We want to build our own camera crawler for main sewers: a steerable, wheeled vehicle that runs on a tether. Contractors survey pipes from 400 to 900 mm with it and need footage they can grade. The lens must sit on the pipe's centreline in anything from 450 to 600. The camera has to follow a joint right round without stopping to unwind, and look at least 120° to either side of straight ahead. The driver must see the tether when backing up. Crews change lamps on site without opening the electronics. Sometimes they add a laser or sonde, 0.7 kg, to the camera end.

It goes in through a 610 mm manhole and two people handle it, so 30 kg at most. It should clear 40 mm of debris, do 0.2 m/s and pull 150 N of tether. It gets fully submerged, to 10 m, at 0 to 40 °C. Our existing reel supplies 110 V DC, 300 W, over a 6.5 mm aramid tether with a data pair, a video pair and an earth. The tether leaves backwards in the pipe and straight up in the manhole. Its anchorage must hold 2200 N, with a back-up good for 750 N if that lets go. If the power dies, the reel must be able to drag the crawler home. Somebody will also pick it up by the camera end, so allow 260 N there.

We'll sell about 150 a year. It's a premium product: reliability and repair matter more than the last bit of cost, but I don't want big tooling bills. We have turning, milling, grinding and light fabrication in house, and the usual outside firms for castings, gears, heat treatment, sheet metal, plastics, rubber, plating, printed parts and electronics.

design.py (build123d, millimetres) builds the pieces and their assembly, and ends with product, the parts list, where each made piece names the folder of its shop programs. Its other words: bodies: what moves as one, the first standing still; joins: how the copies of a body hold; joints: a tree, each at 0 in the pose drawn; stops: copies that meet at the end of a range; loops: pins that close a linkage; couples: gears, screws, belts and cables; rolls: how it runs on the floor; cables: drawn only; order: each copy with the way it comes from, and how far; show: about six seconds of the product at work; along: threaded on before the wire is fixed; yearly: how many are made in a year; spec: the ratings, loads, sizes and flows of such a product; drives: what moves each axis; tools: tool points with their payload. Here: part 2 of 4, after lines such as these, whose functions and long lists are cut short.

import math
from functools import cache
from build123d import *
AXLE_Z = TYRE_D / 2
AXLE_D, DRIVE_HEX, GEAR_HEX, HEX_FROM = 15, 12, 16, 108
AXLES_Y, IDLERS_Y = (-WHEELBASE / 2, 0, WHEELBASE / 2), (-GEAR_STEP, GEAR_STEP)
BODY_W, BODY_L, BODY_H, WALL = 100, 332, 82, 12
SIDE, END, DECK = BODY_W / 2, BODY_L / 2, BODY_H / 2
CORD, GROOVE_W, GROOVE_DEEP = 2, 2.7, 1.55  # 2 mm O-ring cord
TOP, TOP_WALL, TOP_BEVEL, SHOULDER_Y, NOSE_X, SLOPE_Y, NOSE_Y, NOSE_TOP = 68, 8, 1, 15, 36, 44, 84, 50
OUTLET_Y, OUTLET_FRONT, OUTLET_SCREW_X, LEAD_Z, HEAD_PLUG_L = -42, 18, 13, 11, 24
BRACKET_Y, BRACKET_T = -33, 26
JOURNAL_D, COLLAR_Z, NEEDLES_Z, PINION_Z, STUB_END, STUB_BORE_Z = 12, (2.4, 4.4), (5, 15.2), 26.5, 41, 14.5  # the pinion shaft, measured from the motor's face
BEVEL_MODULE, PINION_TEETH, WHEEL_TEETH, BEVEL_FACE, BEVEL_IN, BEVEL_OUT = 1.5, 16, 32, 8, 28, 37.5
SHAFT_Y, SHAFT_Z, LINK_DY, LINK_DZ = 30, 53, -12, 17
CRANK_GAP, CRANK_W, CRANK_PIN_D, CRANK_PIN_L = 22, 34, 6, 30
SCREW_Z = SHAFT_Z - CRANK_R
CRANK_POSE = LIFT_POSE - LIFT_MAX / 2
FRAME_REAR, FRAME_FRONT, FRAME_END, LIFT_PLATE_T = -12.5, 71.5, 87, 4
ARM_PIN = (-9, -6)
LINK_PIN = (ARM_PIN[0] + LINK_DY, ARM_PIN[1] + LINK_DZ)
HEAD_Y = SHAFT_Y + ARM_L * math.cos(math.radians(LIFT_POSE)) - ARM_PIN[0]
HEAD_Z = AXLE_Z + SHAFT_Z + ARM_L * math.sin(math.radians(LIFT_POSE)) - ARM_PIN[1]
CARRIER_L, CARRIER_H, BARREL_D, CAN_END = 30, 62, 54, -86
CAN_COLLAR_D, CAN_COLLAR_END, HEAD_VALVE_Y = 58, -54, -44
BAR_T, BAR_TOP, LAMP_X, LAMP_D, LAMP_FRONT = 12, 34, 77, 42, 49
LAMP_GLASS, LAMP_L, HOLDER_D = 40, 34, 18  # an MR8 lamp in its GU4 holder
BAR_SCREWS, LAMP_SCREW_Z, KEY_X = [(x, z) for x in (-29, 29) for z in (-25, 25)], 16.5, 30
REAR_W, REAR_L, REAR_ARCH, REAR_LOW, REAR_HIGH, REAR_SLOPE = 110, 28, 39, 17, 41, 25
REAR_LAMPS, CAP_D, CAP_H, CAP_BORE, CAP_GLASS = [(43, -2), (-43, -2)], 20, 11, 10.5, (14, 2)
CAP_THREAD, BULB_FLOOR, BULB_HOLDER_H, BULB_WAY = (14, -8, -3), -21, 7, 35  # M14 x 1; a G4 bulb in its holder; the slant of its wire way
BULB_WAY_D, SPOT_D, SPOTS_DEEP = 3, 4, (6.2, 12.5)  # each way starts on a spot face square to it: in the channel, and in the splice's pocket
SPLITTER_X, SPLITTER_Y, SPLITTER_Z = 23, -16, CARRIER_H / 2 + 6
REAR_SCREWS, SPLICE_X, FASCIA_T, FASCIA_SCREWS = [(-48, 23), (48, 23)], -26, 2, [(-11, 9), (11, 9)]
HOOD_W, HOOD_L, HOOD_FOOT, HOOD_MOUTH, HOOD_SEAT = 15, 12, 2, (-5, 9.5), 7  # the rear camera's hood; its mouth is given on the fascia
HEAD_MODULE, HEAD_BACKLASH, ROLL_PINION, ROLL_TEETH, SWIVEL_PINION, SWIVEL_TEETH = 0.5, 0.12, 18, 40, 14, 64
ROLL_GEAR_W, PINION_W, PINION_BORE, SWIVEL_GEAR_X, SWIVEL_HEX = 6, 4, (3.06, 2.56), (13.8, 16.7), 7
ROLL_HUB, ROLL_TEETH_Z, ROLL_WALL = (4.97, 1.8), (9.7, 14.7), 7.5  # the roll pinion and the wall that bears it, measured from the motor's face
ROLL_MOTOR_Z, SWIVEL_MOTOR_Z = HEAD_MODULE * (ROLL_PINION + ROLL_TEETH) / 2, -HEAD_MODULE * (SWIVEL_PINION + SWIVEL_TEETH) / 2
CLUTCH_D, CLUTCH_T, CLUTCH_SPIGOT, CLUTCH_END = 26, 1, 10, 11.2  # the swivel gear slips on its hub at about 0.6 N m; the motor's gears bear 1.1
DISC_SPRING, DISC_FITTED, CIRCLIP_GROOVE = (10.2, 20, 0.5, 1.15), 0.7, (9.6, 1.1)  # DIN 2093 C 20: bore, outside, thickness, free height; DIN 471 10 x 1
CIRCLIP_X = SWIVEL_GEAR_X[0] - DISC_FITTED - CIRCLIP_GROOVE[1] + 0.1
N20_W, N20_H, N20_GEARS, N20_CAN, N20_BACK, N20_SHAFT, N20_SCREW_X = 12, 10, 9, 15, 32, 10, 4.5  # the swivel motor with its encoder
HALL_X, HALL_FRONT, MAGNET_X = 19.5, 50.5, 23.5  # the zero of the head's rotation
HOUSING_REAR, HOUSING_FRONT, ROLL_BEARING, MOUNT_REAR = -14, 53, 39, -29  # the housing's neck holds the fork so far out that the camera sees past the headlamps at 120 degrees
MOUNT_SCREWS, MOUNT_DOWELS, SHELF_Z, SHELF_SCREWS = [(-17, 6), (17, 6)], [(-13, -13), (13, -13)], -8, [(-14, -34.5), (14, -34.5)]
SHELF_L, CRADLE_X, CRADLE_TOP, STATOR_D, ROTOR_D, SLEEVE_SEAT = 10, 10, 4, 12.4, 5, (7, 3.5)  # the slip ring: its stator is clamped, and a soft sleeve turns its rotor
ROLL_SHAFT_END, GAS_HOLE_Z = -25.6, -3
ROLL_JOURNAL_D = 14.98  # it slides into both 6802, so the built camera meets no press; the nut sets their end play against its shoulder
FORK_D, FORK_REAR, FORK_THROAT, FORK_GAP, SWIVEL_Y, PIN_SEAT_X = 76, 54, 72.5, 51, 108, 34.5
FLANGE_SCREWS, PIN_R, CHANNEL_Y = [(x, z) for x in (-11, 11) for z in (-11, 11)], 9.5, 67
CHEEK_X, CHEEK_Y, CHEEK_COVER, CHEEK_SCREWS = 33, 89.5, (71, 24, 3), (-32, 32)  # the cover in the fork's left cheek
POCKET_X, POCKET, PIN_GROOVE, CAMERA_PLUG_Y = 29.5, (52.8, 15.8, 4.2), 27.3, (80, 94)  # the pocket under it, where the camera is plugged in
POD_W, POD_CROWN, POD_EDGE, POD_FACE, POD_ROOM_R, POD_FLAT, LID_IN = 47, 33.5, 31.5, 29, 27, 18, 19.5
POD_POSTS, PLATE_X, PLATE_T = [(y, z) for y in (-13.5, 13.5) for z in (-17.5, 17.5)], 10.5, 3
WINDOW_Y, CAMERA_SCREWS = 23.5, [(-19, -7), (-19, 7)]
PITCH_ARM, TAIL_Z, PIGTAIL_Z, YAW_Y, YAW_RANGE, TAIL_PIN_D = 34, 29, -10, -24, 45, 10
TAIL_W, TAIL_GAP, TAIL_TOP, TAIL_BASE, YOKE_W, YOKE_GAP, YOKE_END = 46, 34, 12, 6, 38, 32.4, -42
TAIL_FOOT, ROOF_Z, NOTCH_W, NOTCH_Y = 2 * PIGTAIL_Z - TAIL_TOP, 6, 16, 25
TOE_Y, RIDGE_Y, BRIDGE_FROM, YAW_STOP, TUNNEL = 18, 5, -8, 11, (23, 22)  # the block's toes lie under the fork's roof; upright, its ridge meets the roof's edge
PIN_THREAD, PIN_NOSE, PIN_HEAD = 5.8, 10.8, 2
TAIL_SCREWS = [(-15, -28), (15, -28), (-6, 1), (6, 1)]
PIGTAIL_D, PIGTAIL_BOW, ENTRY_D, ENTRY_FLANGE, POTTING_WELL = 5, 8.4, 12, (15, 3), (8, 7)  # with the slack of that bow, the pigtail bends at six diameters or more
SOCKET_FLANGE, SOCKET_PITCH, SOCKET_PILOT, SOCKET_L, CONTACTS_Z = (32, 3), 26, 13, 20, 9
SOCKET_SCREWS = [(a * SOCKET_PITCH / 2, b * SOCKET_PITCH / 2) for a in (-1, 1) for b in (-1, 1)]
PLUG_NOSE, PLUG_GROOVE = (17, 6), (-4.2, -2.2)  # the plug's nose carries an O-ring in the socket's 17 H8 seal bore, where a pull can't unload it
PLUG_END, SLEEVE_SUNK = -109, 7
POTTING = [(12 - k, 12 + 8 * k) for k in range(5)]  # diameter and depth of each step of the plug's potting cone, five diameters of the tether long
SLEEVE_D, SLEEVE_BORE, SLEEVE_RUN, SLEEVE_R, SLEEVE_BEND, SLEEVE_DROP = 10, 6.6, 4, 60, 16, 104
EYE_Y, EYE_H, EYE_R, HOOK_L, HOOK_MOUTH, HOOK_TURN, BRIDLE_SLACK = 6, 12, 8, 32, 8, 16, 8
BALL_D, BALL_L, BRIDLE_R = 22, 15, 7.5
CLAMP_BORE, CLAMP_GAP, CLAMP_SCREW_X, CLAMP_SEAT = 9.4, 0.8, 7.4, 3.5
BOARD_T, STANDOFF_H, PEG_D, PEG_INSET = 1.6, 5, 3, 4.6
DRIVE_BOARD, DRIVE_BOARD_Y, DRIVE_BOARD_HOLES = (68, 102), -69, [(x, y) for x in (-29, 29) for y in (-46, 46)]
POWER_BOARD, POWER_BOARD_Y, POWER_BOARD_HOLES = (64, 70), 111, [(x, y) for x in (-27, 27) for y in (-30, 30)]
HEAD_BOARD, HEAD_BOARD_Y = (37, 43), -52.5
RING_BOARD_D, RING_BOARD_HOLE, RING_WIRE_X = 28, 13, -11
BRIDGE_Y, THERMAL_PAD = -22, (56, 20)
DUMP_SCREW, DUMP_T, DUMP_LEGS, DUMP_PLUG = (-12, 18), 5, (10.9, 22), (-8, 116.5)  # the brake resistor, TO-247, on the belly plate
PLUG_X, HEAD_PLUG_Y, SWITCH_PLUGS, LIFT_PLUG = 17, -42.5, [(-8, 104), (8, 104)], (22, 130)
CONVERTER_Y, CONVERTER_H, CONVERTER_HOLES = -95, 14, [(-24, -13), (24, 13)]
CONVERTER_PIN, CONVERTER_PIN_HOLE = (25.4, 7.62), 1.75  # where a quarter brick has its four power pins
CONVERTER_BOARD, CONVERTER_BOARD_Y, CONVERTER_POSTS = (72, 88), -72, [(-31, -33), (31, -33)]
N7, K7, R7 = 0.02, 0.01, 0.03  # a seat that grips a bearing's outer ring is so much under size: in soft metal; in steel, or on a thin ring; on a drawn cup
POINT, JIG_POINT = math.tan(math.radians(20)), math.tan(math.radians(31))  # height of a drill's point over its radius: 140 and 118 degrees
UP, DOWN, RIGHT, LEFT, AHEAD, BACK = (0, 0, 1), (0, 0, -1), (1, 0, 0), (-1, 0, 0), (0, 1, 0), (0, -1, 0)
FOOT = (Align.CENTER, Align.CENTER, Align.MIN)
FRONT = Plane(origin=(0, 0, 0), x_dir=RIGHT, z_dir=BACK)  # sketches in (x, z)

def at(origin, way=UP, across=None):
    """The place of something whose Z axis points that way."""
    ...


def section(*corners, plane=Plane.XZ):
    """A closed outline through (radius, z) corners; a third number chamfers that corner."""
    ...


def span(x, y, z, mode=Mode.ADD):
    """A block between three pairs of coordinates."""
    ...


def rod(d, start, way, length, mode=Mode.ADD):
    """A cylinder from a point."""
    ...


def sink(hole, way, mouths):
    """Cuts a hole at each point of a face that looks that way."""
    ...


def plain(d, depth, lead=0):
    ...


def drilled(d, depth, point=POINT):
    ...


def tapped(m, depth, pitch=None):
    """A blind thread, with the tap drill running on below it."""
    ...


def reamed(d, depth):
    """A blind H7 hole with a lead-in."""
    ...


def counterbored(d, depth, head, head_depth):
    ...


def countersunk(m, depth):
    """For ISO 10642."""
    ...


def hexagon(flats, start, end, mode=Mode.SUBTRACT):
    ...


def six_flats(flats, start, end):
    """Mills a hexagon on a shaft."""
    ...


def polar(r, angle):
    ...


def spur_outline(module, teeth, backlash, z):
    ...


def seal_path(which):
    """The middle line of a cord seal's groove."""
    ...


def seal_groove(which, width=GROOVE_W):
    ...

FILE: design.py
def make_lamp_bezel():
    with BuildPart() as bezel:
        revolve(section((13, -6), (17, -6, 0.6), (17, -1.7), (16.3, -1.7), (16.3, 0.2), (19, 0.2), (19, 3, 0.8), (13, 3, 2)), Axis.Z)  # M34 x 1
        sink(plain(2, 2), UP, [(x, 0, 3) for x in (-16.6, 16.6)])  # for the pin spanner
    return bezel.part


def rear_face():
    """The slanted face of the rear view housing."""
    slope = math.radians(REAR_SLOPE)
    return Plane(origin=(0, BAR_T + REAR_L / 2, REAR_HIGH + REAR_L / 2 * math.tan(slope)), x_dir=RIGHT, z_dir=(0, -math.sin(slope), math.cos(slope)))


def bulb_way(lamp, deep):
    """A point on the slanted wire way from the housing's channel to a bulb's holder, given on the slanted face."""
    return math.copysign(-SPLICE_X + (deep - 1) * math.tan(math.radians(BULB_WAY)), lamp[0]), lamp[1], -deep


def make_rear_view_housing():
    face, front, (m, tip, _) = rear_face(), BAR_T + REAR_L, CAP_THREAD
    slant, on_face = tuple(face.z_dir), lambda *points: [face.from_local_coords(p) for p in points]
    with BuildPart() as housing:
        extrude(section((BAR_T, REAR_LOW), (front, REAR_LOW), (front, 2 * face.origin.Z - REAR_HIGH), (BAR_T, REAR_HIGH), plane=Plane.YZ), REAR_W / 2, both=True)
        rod(2 * REAR_ARCH, (0, 0, 0), AHEAD, 50, Mode.SUBTRACT)
        with BuildSketch(face):
            SlotCenterToCenter(-2 * SPLICE_X, 12.4)  # room for the wires, potted once they are joined
        extrude(amount=-5, mode=Mode.SUBTRACT)
        sink(plain(m + 3.8, 1.15), slant, on_face(*REAR_LAMPS))  # for a 14 x 1.5 O-ring
        sink(counterbored(m - 1, -BULB_FLOOR, m, 1.5 - tip), slant, on_face(*REAR_LAMPS))  # M14 x 1 for the cap
        for lamp, deep in zip(REAR_LAMPS, SPOTS_DEEP):
            mouth, end = on_face(bulb_way(lamp, 1), bulb_way(lamp, -BULB_FLOOR - 2))
            with Locations(Plane(origin=mouth, z_dir=mouth - end)):
                add(plain(SPOT_D, deep), mode=Mode.SUBTRACT)
                add(drilled(BULB_WAY_D, (end - mouth).length), mode=Mode.SUBTRACT)
        sink(plain(12.4, 12), slant, on_face((SPLICE_X, 0)))  # for the splice
        sink(tapped(3, 5), slant, on_face(*FASCIA_SCREWS))
        sink(tapped(4, 9), BACK, [(x, BAR_T, z) for x, z in REAR_SCREWS])
        sink(drilled(4.5, 14), BACK, [(SPLICE_X, BAR_T, SPLITTER_Z)])  # wire way
    return housing.part


def make_rear_lamp_cap():
    # Knurled; it comes off by hand with its glass, and the bulb then stands 6 out of the fascia
    (m, tip, run_out), (glass, thick), bore = CAP_THREAD, CAP_GLASS, CAP_BORE / 2
    with BuildPart() as cap:
        neck = [(m / 2, tip, 0.6), (m / 2, run_out), (m / 2 - 0.7, run_out), (m / 2 - 0.7, -1.3), (m / 2 - 0.05, -1.3), (m / 2 - 0.05, 0)]  # M14 x 1
        revolve(section((bore, tip), *neck, (CAP_D / 2, 0), (CAP_D / 2, CAP_H, 0.6), (glass / 2 + 0.05, CAP_H), (glass / 2 + 0.05, CAP_H - thick), (bore, CAP_H - thick)), Axis.Z)
    return cap.part


def make_rear_view_fascia():
    with BuildPart() as fascia:
        with BuildSketch():
            RectangleRounded(REAR_W, 30.5, 3)
            Circle(5.1, mode=Mode.SUBTRACT)
            with Locations(*REAR_LAMPS):
                Circle(CAP_D / 2 + 0.2, mode=Mode.SUBTRACT)
            with Locations(*FASCIA_SCREWS):
                Circle(1.7, mode=Mode.SUBTRACT)
        extrude(amount=FASCIA_T)
    return fascia.part


def hood_mouth():
    """On the slanted fascia, it looks straight back along the pipe."""
    slope = math.radians(REAR_SLOPE)
    return Plane(origin=(0, *HOOD_MOUTH), x_dir=RIGHT, z_dir=(0, -math.cos(slope), math.sin(slope)))


def make_rear_camera_hood():
    mouth, (ear_x, ear_y) = hood_mouth(), FASCIA_SCREWS[1]
    corner = lambda up, out: tuple(mouth.from_local_coords((0, up, out)))[1:]
    with BuildPart() as hood:
        toe, heel = (corner(-HOOD_MOUTH[1] / mouth.y_dir.Z, 0)[0], 0), ear_y + 4
        extrude(section(toe, (heel, 0), (heel, HOOD_FOOT), corner(HOOD_W / 2, -HOOD_L), corner(HOOD_W / 2, 0), plane=Plane.YZ), HOOD_W / 2, both=True)
        span((-ear_x - 4, ear_x + 4), (ear_y - 4, heel), (0, HOOD_FOOT))
        sink(counterbored(8, HOOD_L - 2, 12.1, HOOD_SEAT), tuple(mouth.z_dir), [tuple(mouth.origin)])
        sink(plain(4, 5), DOWN, [(0, 1.5, 0)])  # wire way
        sink(plain(3.4, HOOD_FOOT), DOWN, [(x, y, 0) for x, y in FASCIA_SCREWS])
    return hood.part


# ---------------------------------------------------------------- head rotation; turned pieces lie along Z, with their Y down


def make_roll_housing():
    rear, front, seat, ring, flange = HOUSING_REAR, HOUSING_FRONT, BARREL_D / 2 - 0.03, (24 - K7) / 2, BAR_T + 5
    with BuildPart() as housing:
        outside = [(24, rear, 0.6), (24, -8.2), (23.2, -8.2), (23.2, -6.5), (24.96, -6.5, 0.3), (24.96, -5), (23.85, -5), (23.85, -3), (24.96, -3), (24.96, -1.5),  # M48 x 1; 47.5 x 1.5 O-ring
                   (seat, -1.5, 0.5), (seat, BAR_T), (33, BAR_T), (33, flange, 0.5), (25, flange), (25, front, 0.5)]
        inside = [(15, front, 0.5), (15, front - 7.5), (ring, front - 7.5, 0.3), (ring, ROLL_BEARING), (10.5, ROLL_BEARING), (10.5, rear + 5), (ring, rear + 5), (ring, rear, 0.3)]  # seal 30, two 6802 seats
        revolve(section(*outside, *inside), Axis.Z)
        sink(tapped(3, 7), DOWN, [(x, -z, rear) for x, z in MOUNT_SCREWS])
        sink(reamed(3, 5), DOWN, [(x, -z, rear) for x, z in MOUNT_DOWELS])
        sink(plain(3.1, flange - BAR_T), UP, [(KEY_X, 0, flange)])
        sink(drilled(4.1, HALL_FRONT - rear), DOWN, [(HALL_X, 0, rear)])  # the zero switch senses the fork's magnet through the wall
    return housing.part


def make_motor_can():
    # It is the head's nut and comes home at any angle: its top is marked at a trial fit in its own head, and the valve's hole is drilled there, clear of the bay's floor
    with BuildPart() as can:
        seat, collar, floor, r = BARREL_D / 2 - 0.03, -CARRIER_L, CAN_END + 11, CAN_COLLAR_D / 2
        outside = [(15, CAN_END, 0.5), (26, floor - 1), (26, CAN_COLLAR_END), (r, CAN_COLLAR_END, 1), (r, collar), (seat, collar), (seat, -2, 0.4)]
        inside = [(25, -2, 0.5), (25, -7), (24, -7), (24, -15), (23.5, -15), (23.5, floor), (8, floor), (8, CAN_END)]  # M48 x 1 and M16 x 1.5
        revolve(section(*outside, *inside), Axis.Z)
        sink(counterbored(6, 7, 10, 1), BACK, [(0, -r, HEAD_VALVE_Y)])  # M6 x 0.75 for the head's fill valve
    return can.part


def make_roll_motor_mount():
    with BuildPart() as mount:
        rod(45, (0, MOUNT_REAR, 0), AHEAD, HOUSING_REAR - MOUNT_REAR)
        with BuildSketch(FRONT.offset(-MOUNT_REAR)) as shelf:  # the shelf for the board, and on it the slip ring's cradle
            half = [(18, SHELF_Z), (18, SHELF_Z + 5), (CRADLE_X, SHELF_Z + 5), (CRADLE_X, CRADLE_TOP)]
            Polygon(*half, *[(-x, z) for x, z in half[::-1]], align=None)
            fillet([v for v in shelf.vertices() if abs(v.X) < CRADLE_X + 1 and v.Y < 0], 2.6)
        extrude(amount=SHELF_L)
        with BuildSketch(FRONT.offset(-HOUSING_REAR)):
            Circle(11.2)
            Rectangle(16.4, 30, align=(Align.CENTER, Align.MIN))
        extrude(amount=HOUSING_REAR - MOUNT_REAR - ROLL_WALL, mode=Mode.SUBTRACT)
        with BuildSketch(FRONT.offset(-HOUSING_REAR)):
            with Locations((HALL_X + 5.5, 0)):
                SlotCenterToCenter(10, 5.2)  # for the zero switch's lead
        extrude(amount=HOUSING_REAR - MOUNT_REAR, mode=Mode.SUBTRACT)
        sink(plain(19.4, 12), AHEAD, [(0, HOUSING_REAR, 0)])  # for the nut
        sink(plain(STATOR_D + 0.1, HOUSING_REAR - MOUNT_REAR + SHELF_L), AHEAD, [(0, HOUSING_REAR, 0)])
        sink(plain(3, CRADLE_X), LEFT, [(-CRADLE_X - 1, MOUNT_REAR - SHELF_L / 2, 0)])  # M3 for the stator's set screw
        sink(plain(7, ROLL_WALL, 0.3), AHEAD, [(0, MOUNT_REAR + ROLL_WALL, ROLL_MOTOR_Z)])  # H7: the motor's pilot and the pinion's bush lie in one bore
        sink(plain(2.2, 16), AHEAD, [(x, HOUSING_REAR, ROLL_MOTOR_Z) for x in (-5.5, 5.5)])
        sink(plain(3.4, 16), AHEAD, [(x, HOUSING_REAR, z) for x, z in MOUNT_SCREWS])
        for hole, (x, z) in zip((reamed(3, 6), drilled(3.1, 6)), MOUNT_DOWELS):  # one locates, one clocks
            sink(hole, AHEAD, [(x, HOUSING_REAR, z)])
        sink(plain(2.5, 5), DOWN, [(x, y, SHELF_Z) for x, y in SHELF_SCREWS])  # M2.5
    return mount.part


def make_roll_shaft():
    seat, r = HOUSING_REAR - 0.05, ROLL_JOURNAL_D / 2
    with BuildPart() as shaft:
        revolve(section((3, ROLL_SHAFT_END), (5, ROLL_SHAFT_END, 0.5), (5, -21.7), (4.4, -21.7), (4.4, -20.4), (6.7, -20.4, 0.3), (6.7, seat), (r, seat, 0.4), (r, ROLL_BEARING + 5), (8.5, ROLL_BEARING + 5, 0.3),  # M10 x 0.75
                        (8.5, FORK_REAR), (19.97, FORK_REAR), (19.97, FORK_REAR + 4, 0.4), (5.97, FORK_REAR + 4), (5.97, FORK_REAR + 7, 0.4), (3, FORK_REAR + 7)), Axis.Z)
        six_flats(DRIVE_HEX - 0.04, -20.4, seat)
        sink(plain(*SLEEVE_SEAT), DOWN, [(0, 0, ROLL_SHAFT_END)])
        rod(2.5, (0, 0, GAS_HOLE_Z), RIGHT, 8, Mode.SUBTRACT)  # the can's gas reaches fork and pod by this hole; the bearings have shields, not seals
        sink(countersunk(3, 4), DOWN, [(x, z, FORK_REAR) for x, z in FLANGE_SCREWS])
    return shaft.part


def make_roll_gear():
    with BuildPart() as gear:
        extrude(spur_outline(HEAD_MODULE, ROLL_TEETH, HEAD_BACKLASH, 0), ROLL_GEAR_W, dir=UP)
        rod(17.4, (0, 0, ROLL_GEAR_W), UP, 0.5)
        hexagon(DRIVE_HEX, 0, ROLL_GEAR_W + 0.5)
    return gear.part


def d_outline(d, flat):
    """The bore for a shaft with one flat, as the broach cuts it."""
    start = math.acos((flat - d / 2) / (d / 2))
    return [polar(d / 2, start + (2 * math.pi - 2 * start) * k / 16) for k in range(17)]


def make_head_pinion():
    with BuildPart() as pinion:
        extrude(spur_outline(HEAD_MODULE, SWIVEL_PINION, HEAD_BACKLASH, 0), PINION_W, dir=UP)
        extrude(section(*d_outline(*PINION_BORE), plane=Plane.XY), PINION_W, dir=UP, mode=Mode.SUBTRACT)
    return pinion.part


def make_roll_pinion():
    # Its hub runs in a bush right up to the teeth, which keeps their force off the motor's shaft
    (hub, start), (teeth, end) = ROLL_HUB, ROLL_TEETH_Z
    with BuildPart() as pinion:
        extrude(spur_outline(HEAD_MODULE, ROLL_PINION, HEAD_BACKLASH, teeth), end - teeth, dir=UP)
        revolve(section((0, start), (hub / 2, start, 0.3), (hub / 2, teeth), (0, teeth)), Axis.Z)
        extrude(section(*d_outline(*PINION_BORE), plane=Plane.XY), end, dir=UP, mode=Mode.SUBTRACT)
    return pinion.part


# ---------------------------------------------------------------- fork and pod

CHEEK = Plane(origin=(-CHEEK_X, CHEEK_Y, 0), x_dir=AHEAD, z_dir=LEFT)  # the seat of the cheek's cover


def make_fork():
    r = FORK_D / 2
    with BuildPart() as fork:
        with BuildSketch():
            with BuildLine():
                Polyline((0, SWIVEL_Y + 30), (0, FORK_REAR), (r - 2, FORK_REAR), (r, FORK_REAR + 2), (r, SWIVEL_Y))
                RadiusArc((r, SWIVEL_Y), (math.sqrt(r * r - 30 * 30), SWIVEL_Y + 30), -r)
                Line((math.sqrt(r * r - 30 * 30), SWIVEL_Y + 30), (0, SWIVEL_Y + 30))
            make_face()
        revolve(axis=Axis.Y)
        with BuildSketch():
            with Locations((0, FORK_THROAT)):
                RectangleRounded(FORK_GAP, 100, 6.2, align=(Align.CENTER, Align.MIN))
        extrude(amount=r, both=True, mode=Mode.SUBTRACT)
        sink(plain(25, 4), RIGHT, [(PIN_SEAT_X + 4, SWIVEL_Y, 0)])
        sink(plain(13, 10, 0.4), RIGHT, [(PIN_SEAT_X, SWIVEL_Y, 0)])
        sink(plain(2.5, 10), RIGHT, [(PIN_SEAT_X, SWIVEL_Y, z) for z in (-PIN_R, PIN_R)])  # M2.5
        sink(plain(3, 10), RIGHT, [(PIN_SEAT_X, SWIVEL_Y + PIN_R, 0)])  # for the stop pin
        for d, depth in ((40, 4), (16, 5.15), (12, 15)):
            sink(plain(d, depth), BACK, [(0, FORK_REAR, 0)])
        sink(tapped(3, 8), BACK, [(x, FORK_REAR + 4, z) for x, z in FLANGE_SCREWS])
        sink(plain(5.1, 3.1), BACK, [(MAGNET_X, FORK_REAR, 0)])
        with BuildSketch(CHEEK):
            with Locations((-5, 0)):
                RectangleRounded(CHEEK_COVER[0] + 10.4, CHEEK_COVER[1] + 0.4, 6.2)
        extrude(amount=r, mode=Mode.SUBTRACT)
        with BuildSketch(CHEEK):
            RectangleRounded(*POCKET)
        extrude(amount=POCKET_X - CHEEK_X, mode=Mode.SUBTRACT)
        extrude(CHEEK * seal_groove("cheek", 2.1), 1.15, dir=RIGHT, mode=Mode.SUBTRACT)
        sink(plain(13, 5, 0.4), LEFT, [(-POCKET_X, SWIVEL_Y, 0)])
        sink(tapped(2.5, 5.8), LEFT, [(-CHEEK_X, CHEEK_Y + CHEEK_SCREWS[0], 0)])
        sink(plain(2.5, 8), LEFT, [(-CHEEK_X, CHEEK_Y + CHEEK_SCREWS[1], 0)])  # M2.5
        sink(plain(6.5, POCKET_X - 2), LEFT, [(-POCKET_X, CHANNEL_Y, 0)])  # wire way from the roll shaft
    return fork.part


def make_cheek_cover():
    length, width, thick = CHEEK_COVER
    with BuildPart() as cover:
        with BuildSketch():
            RectangleRounded(length, width, 6)
        extrude(amount=thick)
        sink(countersunk(2.5, thick), UP, [(y, 0, thick) for y in CHEEK_SCREWS])
    return cover.part


SWIVEL_LAND = [(6.48, 21, 0.2), (6.48, 22), (5.35, 22), (5.35, 24), (6.48, 24)]  # the same on both pins, for a 10.5 x 1.5 O-ring


def make_swivel_drive_pin():
    with BuildPart() as pin:
        revolve(section((0, 14), (3.9, 14, 0.4), (3.9, 21), *SWIVEL_LAND, (6.48, PIN_SEAT_X), (12, PIN_SEAT_X), (12, PIN_SEAT_X + 2.5, 0.6), (0, PIN_SEAT_X + 2.5)), Axis.Z)
        sink(plain(2.9, 2.5), DOWN, [(0, z, PIN_SEAT_X) for z in (-PIN_R, PIN_R)])
        six_flats(SWIVEL_HEX - 0.04, 14, 21)
    return pin.part


def make_swivel_cable_pin():
    # The camera's plug passes through it; the pocket's walls keep its head from turning, and the cover holds it in
    top, side = CHEEK_X - 0.05, POCKET[1] - 0.1
    groove = [(6.48, PIN_GROOVE - 0.65), (5.7, PIN_GROOVE - 0.65), (5.7, PIN_GROOVE + 0.65), (6.48, PIN_GROOVE + 0.65)]  # 11 x 1 O-ring
    with BuildPart() as pin:
        revolve(section((3.5, 17, 0.5), (5.99, 17, 0.4), (5.99, 21), *SWIVEL_LAND, *groove, (6.48, POCKET_X), (9, POCKET_X), (9, top), (3.5, top)), Axis.Z)
        with BuildSketch():
            RectangleRounded(side, side, 5)
        extrude(amount=top, mode=Mode.INTERSECT)
        span((0, 9), (-2.9, 2.9), (top - 2.6, top), Mode.SUBTRACT)  # the wires leave by this slot
    return pin.part


def make_swivel_gear():
    # It is the clutch's plate: a disc spring presses it on the hub's flange, which lies in its recess
    with BuildPart() as gear:
        start, end = SWIVEL_GEAR_X
        extrude(spur_outline(HEAD_MODULE, SWIVEL_TEETH, HEAD_BACKLASH, start), end - start, dir=UP)
        sink(counterbored(CLUTCH_SPIGOT, end - start, CLUTCH_D + 0.6, CLUTCH_T), UP, [(0, 0, end)])
    return gear.part


def make_clutch_hub():
    (groove, wide), flange, r, bore, tip = CIRCLIP_GROOVE, SWIVEL_GEAR_X[1], CLUTCH_SPIGOT / 2 - 0.03, SWIVEL_HEX / 2 - 0.1, 20.95
    slot = [(r, CIRCLIP_X), (groove / 2, CIRCLIP_X), (groove / 2, CIRCLIP_X + wide), (r, CIRCLIP_X + wide)]
    with BuildPart() as hub:
        revolve(section((bore, CLUTCH_END), (r, CLUTCH_END, 0.2), *slot, (r, flange - CLUTCH_T), (CLUTCH_D / 2, flange - CLUTCH_T), (CLUTCH_D / 2, flange),
                        (6.8, flange), (6.8, 17), (6, 17), (6, tip, 0.3), (bore, tip)), Axis.Z)  # 6701 seat
        hexagon(SWIVEL_HEX, SWIVEL_GEAR_X[0] - 0.3, tip)
    return hub.part


def make_camera_pod():
    half = POD_W / 2
    with BuildPart() as pod:
        with BuildSketch():
            with BuildLine():
                Polyline((-half, POD_EDGE), (-half, 0), (half, 0), (half, POD_EDGE))
                ThreePointArc((half, POD_EDGE), (0, POD_CROWN), (-half, POD_EDGE))
            make_face()
        revolve(axis=Axis.X)
        span((-half, half), (POD_FACE, 40), (-30, 30), Mode.SUBTRACT)
        with BuildSketch(Plane.YZ) as room:
            Circle(POD_ROOM_R)
            with Locations((POD_FLAT, 0)):
                Rectangle(20, 60, align=(Align.MIN, Align.CENTER), mode=Mode.SUBTRACT)
            fillet([v for v in room.vertices() if v.X > 0], 6.2)
        extrude(amount=half, both=True, mode=Mode.SUBTRACT)
        for way, side in ((RIGHT, 1), (LEFT, -1)):
            sink(plain(56, half - LID_IN + 0.3, 0.5), way, [(side * half, 0, 0)])
        for d, floor in ((36, WINDOW_Y + 2.5), (35.2, WINDOW_Y), (RING_BOARD_D + 0.4, POD_FLAT + 1.5), (RING_BOARD_HOLE, POD_FLAT - 1)):  # M36 x 0.75 at the mouth
            sink(plain(d, 35 - floor), AHEAD, [(0, 35, 0)])
        sink(plain(5, 2), AHEAD, [(RING_WIRE_X, POD_FLAT + 1.5, 0)])  # wire way
        with BuildSketch(FRONT.offset(-WINDOW_Y)):
            Circle(17.1)
            Circle(15, mode=Mode.SUBTRACT)  # for a 30.5 x 1.5 O-ring
        extrude(amount=1.15, mode=Mode.SUBTRACT)
    return pod.part


def make_pod_lid():
    half, out, ring = POD_W / 2, FORK_GAP / 2 - 0.5, (18 - K7) / 2
    with BuildPart() as lid:
        revolve(section((ring, 17, 0.3), (11.5, 17), (11.5, LID_IN), (27.96, LID_IN, 0.3), (27.96, 20.5), (26.85, 20.5), (26.85, 22.5), (27.96, 22.5), (27.96, half),  # 53.5 x 1.5 O-ring
                        (POD_EDGE - 0.2, half), (POD_EDGE - 0.2, out, 0.8), (6.55, out, 0.4), (6.55, 21.3), (8, 21.3), (8, 21), (ring, 21)), Axis.Z)  # 6701 seat
        with BuildSketch(Plane.XY.offset(out)):
            SlotArc(Edge.make_circle(PIN_R, start_angle=-140, end_angle=140), 3.2)  # for the stop pin
        extrude(amount=-2, mode=Mode.SUBTRACT)
        sink(countersunk(3, out - LID_IN), UP, [(y, z, out) for y, z in POD_POSTS])
        sink(plain(10, 3), DOWN, [(0, k * SWIVEL_MOTOR_Z, LID_IN) for k in (-1, 1)])  # room for the swivel motor's encoder on the left, and its shaft on the right
    return lid.part


def make_camera_plate():
    with BuildPart() as plate:
        with BuildSketch() as outline:
            Circle(POD_ROOM_R - 0.06)
            with Locations((POD_FLAT - 0.06, 0)):
                Rectangle(20, 60, align=(Align.MIN, Align.CENTER), mode=Mode.SUBTRACT)
            fillet([v for v in outline.vertices() if v.X > 0], 6.2)
        extrude(amount=PLATE_T)
        sink(plain(3.2, PLATE_T), UP, [(y, z, PLATE_T) for y, z in POD_POSTS])
        sink(plain(DISC_SPRING[1] + 2, PLATE_T), UP, [(0, 0, PLATE_T)])  # for the clutch
        sink(plain(4.1, PLATE_T), UP, [(0, SWIVEL_MOTOR_Z, PLATE_T)])
        sink(counterbored(1.8, PLATE_T, 3.3, PLATE_T / 2), UP, [(y, SWIVEL_MOTOR_Z, PLATE_T) for y in (-N20_SCREW_X, N20_SCREW_X)])
        sink(plain(2.4, PLATE_T), UP, [(y, z, PLATE_T) for y, z in CAMERA_SCREWS])
    return plate.part


def make_window_ring():
    with BuildPart() as ring:
        revolve(section((14, 0), (18, 0, 0.4), (18, 3, 0.4), (14, 3, 0.8)), Axis.Z)  # M36 x 0.75
        sink(plain(1.5, 1.5), UP, [(x, 0, 3) for x in (-16.1, 16.1)])  # for the pin spanner
    return ring.part


# ---------------------------------------------------------------- tail


def make_tail_fork():
    base, r, foot = PITCH_ARM - TAIL_BASE, TAIL_TOP, TAIL_SCREWS[0][1] - 7
    with BuildPart() as fork:
        with BuildSketch(Plane.YZ):
            Circle(r)
            Rectangle(base, 2 * r, align=(Align.MIN, Align.CENTER))
        extrude(amount=TAIL_W / 2, both=True)
        span((-TAIL_W / 2, TAIL_W / 2), (base, PITCH_ARM), (foot, r))
        span((-TAIL_GAP / 2, TAIL_GAP / 2), (-r, r), (-r, r), Mode.SUBTRACT)
        for width, front, top in ((TAIL_GAP, base, ROOF_Z), (NOTCH_W, NOTCH_Y, r)):  # open below, so that grit falls out
            with BuildSketch(Plane.XY.offset(top)):
                with Locations((0, front)):
                    RectangleRounded(width, base, 6.2, align=(Align.CENTER, Align.MAX))
            extrude(amount=foot - top, mode=Mode.SUBTRACT)
        sink(plain(TAIL_PIN_D + 2, TAIL_W), RIGHT, [(TAIL_W / 2, 0, 0)])  # M12 x 1
        sink(counterbored(ENTRY_D - 1, TAIL_BASE, ENTRY_FLANGE[0] + 0.2, ENTRY_FLANGE[1]), AHEAD, [(0, PITCH_ARM, PIGTAIL_Z)])  # holds the penetrator in by its flange
        sink(countersunk(4, TAIL_BASE), BACK, [(x, base, z) for x, z in TAIL_SCREWS])
    return fork.part


def make_penetrator():
    # Potted on the pigtail on the bench. It only plugs into the hull, so the whole tail is changed with four screws and no lead is twisted
    r, (flange, high), throat = ENTRY_D / 2 - 0.04, ENTRY_FLANGE, PIGTAIL_D / 2 + 0.1
    groove = [(r, -2), (ENTRY_D / 2 - 1.15, -2), (ENTRY_D / 2 - 1.15, -4), (r, -4)]  # 9.5 x 1.5 O-ring
    with BuildPart() as penetrator:
        revolve(section((throat, high - 0.1, 1.8), (flange / 2, high - 0.1, 0.3), (flange / 2, 0), (r, 0), *groove, (r, -WALL, 0.5), (throat, -WALL)), Axis.Z)
        sink(drilled(*POTTING_WELL), DOWN, [(0, 0, -WALL)])
    return penetrator.part


def make_potting():
    d, deep = POTTING_WELL
    with BuildPart() as resin:
        revolve(section((PIGTAIL_D / 2, 0), (d / 2, 0), (d / 2, deep), (PIGTAIL_D / 2, deep + (d - PIGTAIL_D) / 2 * POINT)), Axis.Z)
    return resin.part


def make_tail_block():
    half, lug, shoulder, nose = TAIL_GAP / 2 - 0.2, YOKE_GAP / 2 - 0.2, YAW_Y + YAW_STOP, YAW_STOP - 1
    with BuildPart() as block:
        with BuildSketch(Plane.XY.offset(PIGTAIL_Z)) as plan:
            tip = YAW_Y - nose / math.cos(math.radians(YAW_RANGE))
            Polygon((0, tip), (half, tip + half), (half, TOE_Y), (-half, TOE_Y), (-half, tip + half), align=None)
            fillet(plan.vertices().sort_by(Axis.Y)[0], nose)
        extrude(amount=lug, both=True)
        span((-half, half), (shoulder, RIDGE_Y), (0, TAIL_TOP))
        span((-half, half), (shoulder, TOE_Y), (TAIL_FOOT, 0))
        with BuildSketch(Plane.XY.offset(PIGTAIL_Z - TUNNEL[1] / 2)):
            with Locations((0, BRIDGE_FROM)):
                RectangleRounded(TUNNEL[0], 2 * TOE_Y, 5.2, align=(Align.CENTER, Align.MIN))  # the pigtail rises through this slot as the tail stands up
        extrude(amount=TAIL_TOP - TAIL_FOOT, mode=Mode.SUBTRACT)
        with BuildSketch(FRONT):
            with Locations((0, PIGTAIL_Z)):
                RectangleRounded(*TUNNEL, 5.2)  # wide enough that the pigtail meets no edge
        extrude(amount=-YOKE_END, mode=Mode.SUBTRACT)
        for way, side in ((RIGHT, 1), (LEFT, -1)):
            sink(plain(TAIL_PIN_D, half, 0.3), way, [(side * half, 0, 0)])
        for way, side in ((UP, 1), (DOWN, -1)):
            sink(plain(TAIL_PIN_D, lug, 0.3), way, [(0, YAW_Y, PIGTAIL_Z + side * lug)])
        sink(plain(6, lug), DOWN, [(0, EYE_Y, TAIL_FOOT)])  # M6 for the towing eye
    return block.part

def make_tail_yoke():
    half, stop = YOKE_W / 2, YAW_STOP / math.cos(math.radians(YAW_RANGE))
    with BuildPart() as yoke:
        with BuildSketch(Plane.XY.offset(TAIL_FOOT)) as plan:
            Polygon((-half, YOKE_END), (half, YOKE_END), (half, YAW_Y + stop - half), (0, YAW_Y + stop), (-half, YAW_Y + stop - half), align=None)
            fillet(plan.vertices().sort_by(Axis.Y)[-1], YAW_STOP + 1)  # the slanted flats stop the yaw
        extrude(amount=TAIL_TOP - TAIL_FOOT)
        span((-half, half), (YAW_Y - YAW_STOP, 0), (PIGTAIL_Z - YOKE_GAP / 2, PIGTAIL_Z + YOKE_GAP / 2), Mode.SUBTRACT)
        sink(plain(TAIL_PIN_D + 2, TAIL_TOP - TAIL_FOOT), UP, [(0, YAW_Y, TAIL_TOP)])  # M12 x 1
        sink(plain(SOCKET_PILOT + 0.1, 10), BACK, [(0, YOKE_END, PIGTAIL_Z)])
        sink(plain(3, 10), BACK, [(x, YOKE_END, PIGTAIL_Z + z) for x, z in SOCKET_SCREWS])  # M3 for the socket's flange
    return yoke.part


def make_tail_pin():
    # Screwed home in an ear with thread lock; its nose runs in the brass block
    r, nose = TAIL_PIN_D / 2 + 1, TAIL_PIN_D / 2 - 0.03
    with BuildPart() as pin:
        revolve(section((0, -PIN_NOSE), (nose, -PIN_NOSE, 0.5), (nose, -PIN_THREAD), (r, -PIN_THREAD, 0.6), (r, -1.6), (r - 0.7, -1.6), (r - 0.7, 0), (7.5, 0), (7.5, PIN_HEAD, 0.6), (0, PIN_HEAD)), Axis.Z)  # M12 x 1
        hexagon(6, PIN_HEAD - 4, PIN_HEAD)
        sink(drilled(6, 5, JIG_POINT), UP, [(0, 0, PIN_HEAD)])
    return pin.part


def make_plug_shell():
    (bore, long), (start, stop), end, seat = PLUG_NOSE, PLUG_GROOVE, YOKE_END - SOCKET_L - PLUG_END, SLEEVE_D / 2 + 0.05
    r, root = bore / 2 - 0.04, bore / 2 - 1.15
    with BuildPart() as shell:
        nose = [(3.5, -long), (r, -long, 0.5), (r, start), (root, start), (root, stop), (r, stop), (r, 0)]  # 14.5 x 1.5 O-ring
        revolve(section(*nose, (11, 0), (11, 3), (9.5, 3), (9.5, 9), (7, 18), (7, 25), (6.2, 26), (6.2, end, 0.5), (seat, end), (seat, end - SLEEVE_SUNK), (3.5, end - SLEEVE_SUNK)), Axis.Z)
        for step in POTTING:  # the tether's aramid is potted here, behind the room for its soldered cores
            sink(drilled(*step), DOWN, [(0, 0, -long)])
    return shell.part


def make_coupling_nut():
    with BuildPart() as nut:  # knurled
        revolve(section((12, 0), (15, 0, 0.8), (15, 15.5, 2), (9.7, 15.5), (9.7, 12.5), (12.3, 12.5), (12.3, 9.5), (12, 9.5)), Axis.Z)  # M24 x 1.5
    return nut.part


def sleeve_path():
    with BuildLine() as path:
        run = Line((0, 0, 0), (0, -SLEEVE_RUN - SLEEVE_SUNK, 0))
        turn = math.radians(SLEEVE_BEND)
        bend = TangentArc(run @ 1, run @ 1 + Vector(0, -math.sin(turn), math.cos(turn) - 1) * SLEEVE_R, tangent=BACK)
        Line(bend @ 1, bend @ 1 + (bend % 1) * SLEEVE_DROP)
    return path.wire()


def make_wear_sleeve():
    # A braided hose that sags; under a pull it straightens with the tether and carries no bending
    with BuildPart() as sleeve:
        with BuildSketch(FRONT):
            Circle(SLEEVE_D / 2)
            Circle(SLEEVE_BORE / 2, mode=Mode.SUBTRACT)
        sweep(path=sleeve_path())
    return sleeve.part


def make_cable_clamp():
    # One half of the ball: two of them squeeze hose and tether, and catch the bridle's stop
    with BuildPart() as clamp:
        Sphere(BALL_D / 2)
        span((-BALL_D, BALL_D), (CLAMP_GAP / 2, BALL_D), (-BALL_L / 2, BALL_L / 2), Mode.INTERSECT)
        sink(plain(CLAMP_BORE, BALL_L), UP, [(0, 0, BALL_L / 2)])
        sink(plain(3, BALL_L), UP, [(0, BRIDLE_R, BALL_L / 2)])  # for the bridle
        sink(counterbored(3.4, BALL_D / 2, 6, BALL_D / 2 - CLAMP_SEAT), AHEAD, [(CLAMP_SCREW_X, BALL_D / 2, 0)])
        sink(plain(3, BALL_D / 2), AHEAD, [(-CLAMP_SCREW_X, BALL_D / 2, 0)])  # M3
    return clamp.part


# ---------------------------------------------------------------- boards


def board(size, holes, d, plugs=(), pins=()):
    """Each Micro-Fit plug, given by its x and by the edge it lies at, has a hole for its peg."""
    with BuildPart() as card:
        with BuildSketch():
            RectangleRounded(*size, 2)
            with Locations(*holes):
                Circle(d / 2, mode=Mode.SUBTRACT)
            for x, edge in plugs:
                with Locations((x, edge * (size[1] / 2 - PEG_INSET))):
                    Circle(PEG_D / 2, mode=Mode.SUBTRACT)
            for pin in pins:
                with Locations(pin):
                    Circle(CONVERTER_PIN_HOLE / 2, mode=Mode.SUBTRACT)
        extrude(amount=BOARD_T)
    return card.part


def make_drive_board():
    return board(DRIVE_BOARD, DRIVE_BOARD_HOLES, 3.2, [(-PLUG_X, 1), (-PLUG_X, -1), (PLUG_X, -1)])


def make_power_board():
    return board(POWER_BOARD, POWER_BOARD_HOLES, 3.2, [(0, -1), (-PLUG_X, -1)])


def make_converter_board():
    # It lies parts down on the converter's pins, so its x is the crawler's -x
    holes = [(x, CONVERTER_Y + y) for x, y in CONVERTER_HOLES] + CONVERTER_POSTS
    pins = [(a * CONVERTER_PIN[0], CONVERTER_Y - CONVERTER_BOARD_Y + b * CONVERTER_PIN[1]) for a in (-1, 1) for b in (-1, 1)]
    return board(CONVERTER_BOARD, [(-x, y - CONVERTER_BOARD_Y) for x, y in holes], 3.2, [(-PLUG_X, 1), (PLUG_X, 1)], pins)


HEAD_BOARD_HOLES = [(x, y - HEAD_BOARD_Y) for x, y in SHELF_SCREWS]


def make_head_board():
    return board(HEAD_BOARD, HEAD_BOARD_HOLES, 2.7)


def make_ring_light_board():
    with BuildPart() as card:
        with BuildSketch():
            Circle(RING_BOARD_D / 2)
            Circle(RING_BOARD_HOLE / 2, mode=Mode.SUBTRACT)
        extrude(amount=1)
    return card.part


# ---------------------------------------------------------------- bought parts

KEYS = {1.6: 1.5, 2: 1.5, 2.5: 2, 3: 2.5, 4: 3, 5: 4, 6: 5, 8: 6}
SMALL_KEYS = {2.5: 1.5, 3: 2, 4: 2.5, 6: 4, 8: 5}


def shank(m, length):
    return [(0, -length), (m / 2, -length, 0.1 * m)]


def make_cap_screw(m, length):
    head = {1.6: 3, 2: 3.8, 2.5: 4.5, 3: 5.5, 4: 7, 5: 8.5}[m]
    with BuildPart() as screw:
        revolve(section(*shank(m, length), (m / 2, 0), (head / 2, 0), (head / 2, m, 0.1 * m), (0, m)), Axis.Z)
        hexagon(KEYS[m], 0.45 * m, m)
    return screw.part


def make_flat_screw(m, length):
    with BuildPart() as screw:
        revolve(section(*shank(m, length), (m / 2, -0.62 * m), (1.12 * m, 0), (0, 0)), Axis.Z)
        hexagon(SMALL_KEYS[m], -0.44 * m, 0)
    return screw.part


def make_button_screw(m, length):
    r, high = {3: 5.7, 6: 10.5, 8: 14}[m] / 2, 0.55 * m
    with BuildPart() as screw:
        with BuildSketch(Plane.XZ):
            with BuildLine():
                Polyline((0.45 * r, high), (0, high), (0, -length), (0.4 * m, -length), (m / 2, 0.1 * m - length), (m / 2, 0), (r, 0), (r, 0.15 * high))
                RadiusArc((r, 0.15 * high), (0.45 * r, high), -1.1 * r)
            make_face()
        revolve(axis=Axis.Z)
        hexagon(SMALL_KEYS[m], 0.35 * high, high)
    return screw.part


def make_set_screw(m, length):
    with BuildPart() as screw:
        revolve(section(*shank(m, length), (m / 2, 0), (0, 0)), Axis.Z)
        hexagon(m / 2, -1.95, 0)
    return screw.part


def make_shoulder_screw(length):
    with BuildPart() as screw:
        revolve(section(*shank(6, 8), (3, 0), (3.98, 0), (3.98, length), (6.5, length), (6.5, length + 3, 0.5), (0, length + 3)), Axis.Z)
        hexagon(4, length, length + 3)
    return screw.part


def make_ring(bore, outside, width, edge=0):
    """Washers, dowels, glass and the rings of bearings."""
    broken = lambda r, z: (r, z, edge) if edge and r else (r, z)
    with BuildPart() as ring:
        revolve(section(broken(bore / 2, 0), broken(outside / 2, 0), broken(outside / 2, width), broken(bore / 2, width)), Axis.Z)
    return ring.part


def make_bearing(bore, outside, width):
    race = bore + 0.32 * (outside - bore)
    return make_ring(bore, race, width, 0.25), make_ring(race + 0.5, outside, width, 0.25)


def make_dowel(d, length):
    return make_ring(0, d, length, min(0.1 * d, 0.6))


def make_pull_dowel():
    """ISO 8735: a screw in its thread draws it out."""
    with BuildPart() as pin:
        revolve(section((0, 0), (CRANK_PIN_D / 2, 0, 0.6), (CRANK_PIN_D / 2, -CRANK_PIN_L, 0.4), (0, -CRANK_PIN_L)), Axis.Z)
        sink(tapped(4, 6), DOWN, [(0, 0, -CRANK_PIN_L)])
    return pin.part


NEEDLE_BORE, NEEDLE_OD, NEEDLE_L, NEEDLE_NEEDLE, NEEDLE_N, NEEDLE_WALL = JOURNAL_D, 16, 10, 1.5, 22, 0.5  # HK1210


def make_needle_cup():
    with BuildPart() as cup:
        Cylinder(NEEDLE_OD / 2, NEEDLE_L)
        fillet(cup.edges().filter_by(GeomType.CIRCLE), 0.8 * NEEDLE_WALL)  # drawn and rolled over
        Cylinder(NEEDLE_OD / 2 - NEEDLE_WALL, NEEDLE_L - 2 * NEEDLE_WALL, mode=Mode.SUBTRACT)
        Cylinder(NEEDLE_BORE / 2 + 0.2 * NEEDLE_NEEDLE, NEEDLE_L, mode=Mode.SUBTRACT)  # the lips keep the cage in
    return Pos(0, 0, NEEDLE_L / 2) * cup.part


def make_needle_needles():
    middle, room = (NEEDLE_BORE + NEEDLE_NEEDLE) / 2, NEEDLE_L - 2 * NEEDLE_WALL
    with BuildPart() as needles:
        Cylinder(middle + 0.25 * NEEDLE_NEEDLE, room - 0.2)  # the cage
        Cylinder(middle - 0.2 * NEEDLE_NEEDLE, room, mode=Mode.SUBTRACT)
        with PolarLocations(middle, NEEDLE_N):
            Cylinder(NEEDLE_NEEDLE / 2 - 0.01, room - 0.4 * NEEDLE_NEEDLE - 0.6)
    return Pos(0, 0, NEEDLE_L / 2) * needles.part


def make_shaft_seal(d, outside, w=7):
    """One lip holds the gas in, the other keeps the water out."""
    r, h = d / 2, (outside - d) / 2
    half = [(r + h, 0.7), (r + 0.93 * h, 0), (r + 0.76 * h, 0), (r + 0.72 * h, 2.9), (r + 2.1, 2.9), (r + 2.5, 0.8), (r + 1.6, 0.3), (r, 1.4), (r + 1.4, 3.1)]
    with BuildPart() as seal:
        revolve(section(*half, *[(a, w - b) for a, b in half[::-1]]), Axis.Z)
    return seal.part


def make_o_ring(bore, cord):
    with BuildPart() as ring:
        Torus((bore + cord) / 2, cord / 2)
    return ring.part


def make_cord_seal(which, cord=CORD):
    path = seal_path(which)
    with BuildPart() as seal:
        with BuildSketch(Plane(origin=path @ 0, z_dir=path % 0, x_dir=UP)):
            Circle(cord / 2)
        sweep(path=path)
    return seal.part


def make_flanged_bush(bore, outside, flange, length):
    with BuildPart() as bush:
        revolve(section((bore / 2, 0), (flange / 2, 0), (flange / 2, 1), (outside / 2 + 0.03, 1), (outside / 2 + 0.03, length, 0.4), (bore / 2, length)), Axis.Z)  # oversize, for an H7 seat
    return bush.part


def make_e_clip(groove, outside, thick):
    mouth = 0.41 * groove
    with BuildPart() as clip:
        with BuildSketch():
            Circle(outside / 2)
            Circle(groove / 2, mode=Mode.SUBTRACT)
            Polygon((0, -mouth), (0.3 * groove, -mouth), (outside, -1.2 * mouth), (outside, 1.2 * mouth), (0.3 * groove, mouth), (0, mouth), align=None, mode=Mode.SUBTRACT)
        extrude(amount=thick)
    return clip.part


def make_circlip():
    """DIN 471 10 x 1, as it sits in its groove."""
    inner, lug, gap = CIRCLIP_GROOVE[0] / 2, 3.3, 2.4
    with BuildPart() as clip:
        with BuildSketch():
            with Locations((0, 0.4)):
                Circle(inner + 1.4)
            Rectangle(gap + 6, inner + lug, align=(Align.CENTER, Align.MAX))
            Circle(inner + lug, mode=Mode.INTERSECT)
            Circle(inner, mode=Mode.SUBTRACT)
            Rectangle(gap, inner + lug, align=(Align.CENTER, Align.MAX), mode=Mode.SUBTRACT)
            with Locations((-2.7, -6), (2.7, -6)):
                Circle(0.75, mode=Mode.SUBTRACT)
        extrude(amount=1)
    return clip.part


def make_disc_spring():
    """Unloaded; fitted, the circlip presses it down to DISC_FITTED."""
    bore, outside, thick, free = DISC_SPRING
    with BuildPart() as disc:
        revolve(section((outside / 2, 0), (outside / 2, thick), (bore / 2, free), (bore / 2, free - thick)), Axis.Z)
    return disc.part


def make_soft_tip_screw():
    # Its nylon tip is drawn as one with it
    with BuildPart() as screw:
        revolve(section((0, 0), (0.75, 0), (0.75, 0.75), (1.5, 0.75, 0.3), (1.5, 5, 0.3), (0, 5)), Axis.Z)
        hexagon(1.5, 3.2, 5)
    return screw.part


def make_thin_nut():
    with BuildPart() as nut:
        revolve(section((5, 0), (9.24, 0, 1), (9.24, 5, 1), (5, 5)), Axis.Z)
        six_flats(16, 0, 5)
    return nut.part


def make_standoff(length, stud):
    with BuildPart() as post:
        hexagon(5, 0, length, Mode.ADD)
        if stud:
            rod(3, (0, 0, 0), DOWN, stud)
        else:
            sink(plain(3, 8), DOWN, [(0, 0, 0)])
        sink(plain(3, min(length - 0.5, 8)), UP, [(0, 0, length)])
    return post.part


def make_gland(m, flats, thread, high, lead):
    """With its insert shut on the lead."""
    r = flats / 2
    with BuildPart() as gland:
        revolve(section((lead / 2, -thread), (m / 2, -thread, 0.5), (m / 2, 0), (r + 1, 0), (r + 1, 3.5, 0.6), (m / 2, 3.5), (m / 2, 5.5), (r + 1, 5.5, 0.6),
                        (r + 1, high - 5), (r - 0.2, high - 4), (r - 0.2, high, 1.6), (lead / 2, high)), Axis.Z)
        six_flats(flats, 0, high - 4)
    return gland.part


def make_head_socket():
    with BuildPart() as socket:
        revolve(section((0, -7), (8, -7, 0.5), (8, 0), (10.5, 0), (10.5, 3, 0.5), (7, 3), (7, 12, 0.5), (5, 12), (5, 6), (0, 6)), Axis.Z)
        six_flats(19, 0, 3)
    return socket.part


def make_head_plug():
    # Moulded on both leads; its coupling ring is drawn as one with it
    with BuildPart() as plug:
        revolve(section((0, 6), (4.95, 6), (4.95, 12), (7, 12), (7, 4), (9, 4, 0.5), (9, 14, 0.5), (8, 14), (7.5, HEAD_PLUG_L, 1.2), (0, HEAD_PLUG_L)), Axis.Z)
    return plug.part


def make_fill_valve(thread):
    with BuildPart() as valve:
        revolve(section((0, -thread), (4, -thread, 0.4), (4, 0), (6.3, 0), (6.3, 3.5, 0.5), (3.5, 3.5), (3.5, 5), (4.7, 5), (4.7, 13, 1.2), (0, 13)), Axis.Z)
        six_flats(11, 0, 3.5)
    return valve.part


def make_head_valve():
    with BuildPart() as valve:
        revolve(section((0, -4), (3, -4, 0.3), (3, 0), (4.6, 0), (4.6, 2.5, 0.4), (3.5, 2.5), (3.5, 5, 0.8), (0, 5)), Axis.Z)
        six_flats(8, 0, 2.5)
    return valve.part


def make_ring_terminal():
    with BuildPart() as terminal:
        with BuildSketch():
            Circle(2.85)
            Rectangle(7, 3.3, align=(Align.MIN, Align.CENTER))
            Circle(1.6, mode=Mode.SUBTRACT)
        extrude(amount=0.75)
        rod(3.3, (5.5, 0, 1.7), RIGHT, 6)
    return terminal.part


def make_camera_plug():
    # The mated pair, drawn as one block
    with BuildPart() as plug:
        span((-POCKET_X - 2.4, -POCKET_X), CAMERA_PLUG_Y, (-2.7, 2.7))
    return plug.part


def make_eye_bolt():
    with BuildPart() as eye:
        revolve(section(*shank(6, 10), (3, 0), (6.5, 0), (6.5, 3, 0.5), (4, 5), (0, 5)), Axis.Z)
        with Locations((0, 0, EYE_H)):
            Torus(EYE_R, 2.5, rotation=(90, 0, 0))
    return eye.part


def make_snap_hook():
    """The eye's bar lies at the origin; the gate's side is straight."""
    slant = 2 * math.degrees(math.atan2(8.5 - 5.5, HOOK_L))
    with BuildPart() as hook:
        with BuildLine():
            Line((4, -5.5), (0, -5.5))
            narrow, wide = CenterArc((0, 0), 5.5, 270, slant - 180), CenterArc((HOOK_L, 3), 8.5, 90 + slant, -180 - slant)
            Line(narrow @ 1, wide @ 0)
            Line(wide @ 1, (4 + HOOK_MOUTH, -5.5))
        with BuildSketch(Plane(origin=(4, -5.5, 0), z_dir=RIGHT)):
            Circle(2)
        sweep()
    return hook.part


def make_hook_gate():
    """A sleeve that closes the hook's mouth; without its thread."""
    return at((2, -5.5, 0), RIGHT) * make_ring(4, 5.4, HOOK_MOUTH + 4)


def make_socket():
    (flange, thick), (bore, long), pilot = SOCKET_FLANGE, PLUG_NOSE, SOCKET_PILOT / 2
    with BuildPart() as socket:
        with BuildSketch():
            RectangleRounded(flange, flange, 3)
            with Locations(*SOCKET_SCREWS):
                Circle(1.6, mode=Mode.SUBTRACT)
        extrude(amount=thick)
        back = [(0, 0), (PIGTAIL_D / 2, 0), (4, -thick), (pilot, -thick, 0.4), (pilot, 0), (11, 0)]  # the pigtail leaves by a bell mouth
        mouth = [(bore / 2, SOCKET_L, 0.6), (bore / 2, SOCKET_L - long - 0.5), (6.05, SOCKET_L - long - 0.5), (6.05, CONTACTS_Z), (0, CONTACTS_Z)]
        revolve(section(*back, (11, CONTACTS_Z), (12, CONTACTS_Z, 0.8), (12, SOCKET_L, 0.8), *mouth), Axis.Z)  # M24 x 1.5
    return socket.part


def make_gear_motor(d, gearbox, length, boss, shaft, holes, m, deep):
    """The front face is at z = 0; behind the gearbox lie the motor and its encoder."""
    r, cap = d / 2, 0.12 * length
    with BuildPart() as motor:
        revolve(section((0, -length), (0.76 * r, -length, 0.5), (0.76 * r, cap - length), (r - 0.2, cap - length, 0.5), (r - 0.2, -gearbox), (r, -gearbox), (r, 0, 0.3),
                        (boss[0] / 2 - 0.02, 0), (boss[0] / 2 - 0.02, boss[1]), (shaft / 2 + 0.05, boss[1]), (shaft / 2 + 0.05, -6), (0, -6)), Axis.Z)
        sink(plain(m, deep), UP, [(x, y, 0) for x, y in holes])
    return motor.part


def make_micro_motor():
    """An N20. Its open gearbox is drawn as a block."""
    board = -N20_GEARS - N20_CAN - 2
    with BuildPart() as motor:
        rod(N20_W - 0.1, (0, 0, -N20_GEARS), DOWN, N20_CAN)
        span((-N20_W, N20_W), (-N20_H / 2, N20_H / 2), (-N20_BACK, 0), Mode.INTERSECT)
        for start, end in ((0, -N20_GEARS), (board, board - 1)):
            span((-N20_W / 2, N20_W / 2), (-N20_H / 2, N20_H / 2), (start, end))
        rod(4, (0, 0, 0.8), DOWN, N20_BACK)
        rod(7.6, (0, 0, -N20_BACK), UP, 3)  # the encoder's magnet
        sink(plain(3.1, 6.8), UP, [(0, 0, 0.8)])
        sink(plain(1.6, 4), UP, [(x, 0, 0) for x in (-N20_SCREW_X, N20_SCREW_X)])
    return motor.part


def make_motor_shaft(d, flat, start, length):
    with BuildPart() as shaft:
        revolve(section((0, -5.9), (d / 2, -5.9), (d / 2, length, 0.08 * d), (0, length)), Axis.Z)
        span((flat - d / 2, d), (-d, d), (start, length), Mode.SUBTRACT)
    return shaft.part


def make_limit_switch():
    """Inductive: it senses the nut without touching it, and its thread sets the gap."""
    with BuildPart() as switch:
        rod(8, (0, 0, 7.4), DOWN, 22)
        hexagon(12, -3, 0, Mode.ADD)
    return switch.part


def make_converter():
    # Without its solder pins
    with BuildPart() as brick:
        span((-29, 29), (-18.5, 18.5), (0, 12.7))
        for x, y in CONVERTER_HOLES:
            rod(6, (x, y, 0), UP, CONVERTER_H)
        sink(plain(3.3, CONVERTER_H), DOWN, [(x, y, 0) for x, y in CONVERTER_HOLES])
    return brick.part


def make_brake_resistor():
    pitch, end = DUMP_LEGS
    with BuildPart() as resistor:
        span((-8, 8), (-5.3, 15.7), (0, DUMP_T))
        for x in (-pitch / 2, pitch / 2):
            span((x - 0.7, x + 0.7), (15.7, end), (DUMP_T / 2 - 0.4, DUMP_T / 2 + 0.4))
        sink(plain(3.6, DUMP_T), DOWN, [(0, 0, 0)])
    return resistor.part


def make_thermal_pad():
    with BuildPart() as pad:
        Box(*THERMAL_PAD, STANDOFF_H + 0.5, align=FOOT)  # the board squeezes it
    return pad.part


def make_splitter():
    with BuildPart() as splitter:
        with BuildSketch():
            SlotCenterToCenter(2 * SPLITTER_X, 11)
        extrude(amount=3)
        span((-18, 18), (-5.5, 5.5), (3, 9))
        fillet(splitter.edges().group_by(Axis.Z)[-1], 2)
        sink(plain(3.4, 3), DOWN, [(x, 0, 0) for x in (-SPLITTER_X, SPLITTER_X)])
    return splitter.part


def make_slip_ring_stator():
    with BuildPart() as stator:
        revolve(section((0, -46), (STATOR_D / 2, -46, 0.4), (STATOR_D / 2, -26.5), (ROTOR_D / 2 + 0.05, -26.5), (ROTOR_D / 2 + 0.05, -31), (0, -31)), Axis.Z)
    return stator.part


def make_zoom_module():
    with BuildPart() as camera:
        span((-PLATE_X, PLATE_X), (-22, 14), (-12, 12))
        chamfer(camera.edges().filter_by(Axis.Y), 1)
        rod(16, (0, 14, 0), AHEAD, POD_FLAT - 14.5)
        sink(plain(2, 5), RIGHT, [(PLATE_X, y, z) for y, z in CAMERA_SCREWS])
    return camera.part


def make_reflector_lamp():
    """An MR8, 25 across and 24 long, on its GU4 holder, 10 long."""
    with BuildPart() as lamp:
        holder, end = HOLDER_D / 2 - 0.1, LAMP_L
        revolve(section((0, 0), (holder, 0), (holder, 10), (4.5, 10), (4.5, 18), (10, 25), (12.6, end - 2), (12.6, end), (0, end)), Axis.Z)
    return lamp.part


def make_capsule_bulb():
    """G4, 9 across and 22 long. Its pinch is drawn round."""
    with BuildPart() as bulb:
        revolve(section((0, 0), (3.5, 0), (3.5, 6), (4.5, 8), (4.5, 19), (2.5, 21.3), (0, 22)), Axis.Z)
        for x in (-2, 2):
            rod(0.7, (x, 0, 0), DOWN, 6)
    return bulb.part


def make_bulb_holder():
    with BuildPart() as holder:
        rod(9, (0, 0, 0), UP, BULB_HOLDER_H)
        sink(plain(0.7, 6.2), UP, [(x, 0, BULB_HOLDER_H) for x in (-2, 2)])
    return holder.part


def make_rear_camera():
    """A round unit with a domed glass."""
    with BuildPart() as camera:
        revolve(section((0, 0), (6, 0, 0.5), (6, 5), (5, 5), (5, 7.5), (4, 9), (3, 10), (0, 10)), Axis.Z)
    return camera.part


# ---------------------------------------------------------------- places

SIDES = (1, -1)  # right, left
CHASSIS, HEAD, TAIL = Pos(0, 0, AXLE_Z), Pos(0, HEAD_Y, HEAD_Z), Pos(0, -END - PITCH_ARM, AXLE_Z + TAIL_Z)
BARREL, POD = HEAD * at((0, 0, 0), AHEAD), HEAD * Pos(0, SWIVEL_Y, 0)
REAR_VIEW = HEAD * rear_face().location
HOOD, OUTLET = REAR_VIEW * Pos(0, 0, FASCIA_T), CHASSIS * at((0, OUTLET_Y + OUTLET_FRONT, TOP + LEAD_Z), AHEAD)
AXLES, WHEELS = [(s, y) for s in SIDES for y in AXLES_Y], [(s, y) for s in SIDES for y in AXLES_Y[::2]]
IDLERS = [(s, y) for s in SIDES for y in IDLERS_Y]
SHAFT, LINK_FOOT = (SHAFT_Y, AXLE_Z + SHAFT_Z), (SHAFT_Y + LINK_DY, AXLE_Z + SHAFT_Z + LINK_DZ)
ARM_TIP, LINK_TIP = (HEAD_Y + ARM_PIN[0], HEAD_Z + ARM_PIN[1]), (HEAD_Y + LINK_PIN[0], HEAD_Z + LINK_PIN[1])
CRANK = Pos(0, *SHAFT) * Rot(CRANK_POSE, 0, 0)
CRANK_WAY = (0, math.sin(math.radians(CRANK_POSE)), -math.cos(math.radians(CRANK_POSE)))
SCREW = at((0, 0, AXLE_Z + SCREW_Z), AHEAD)
LIFT_MOTOR = at((0, FRAME_END + LIFT_PLATE_T, AXLE_Z + SCREW_Z), BACK)
MOTOR_Y, PINION_TURN = BRACKET_Y - BRACKET_T, 90 + 180 / PINION_TEETH
ROLL_MOTOR, SWIVEL_MOTOR = HEAD * at((0, MOUNT_REAR, ROLL_MOTOR_Z), AHEAD), POD * at((PLATE_X, 0, SWIVEL_MOTOR_Z), RIGHT)
ENTRY, SOCKET, SLEEVE = TAIL * at((0, PITCH_ARM, PIGTAIL_Z), BACK), TAIL * at((0, YOKE_END, PIGTAIL_Z), BACK), TAIL * Pos(0, PLUG_END + SLEEVE_SUNK, PIGTAIL_Z)
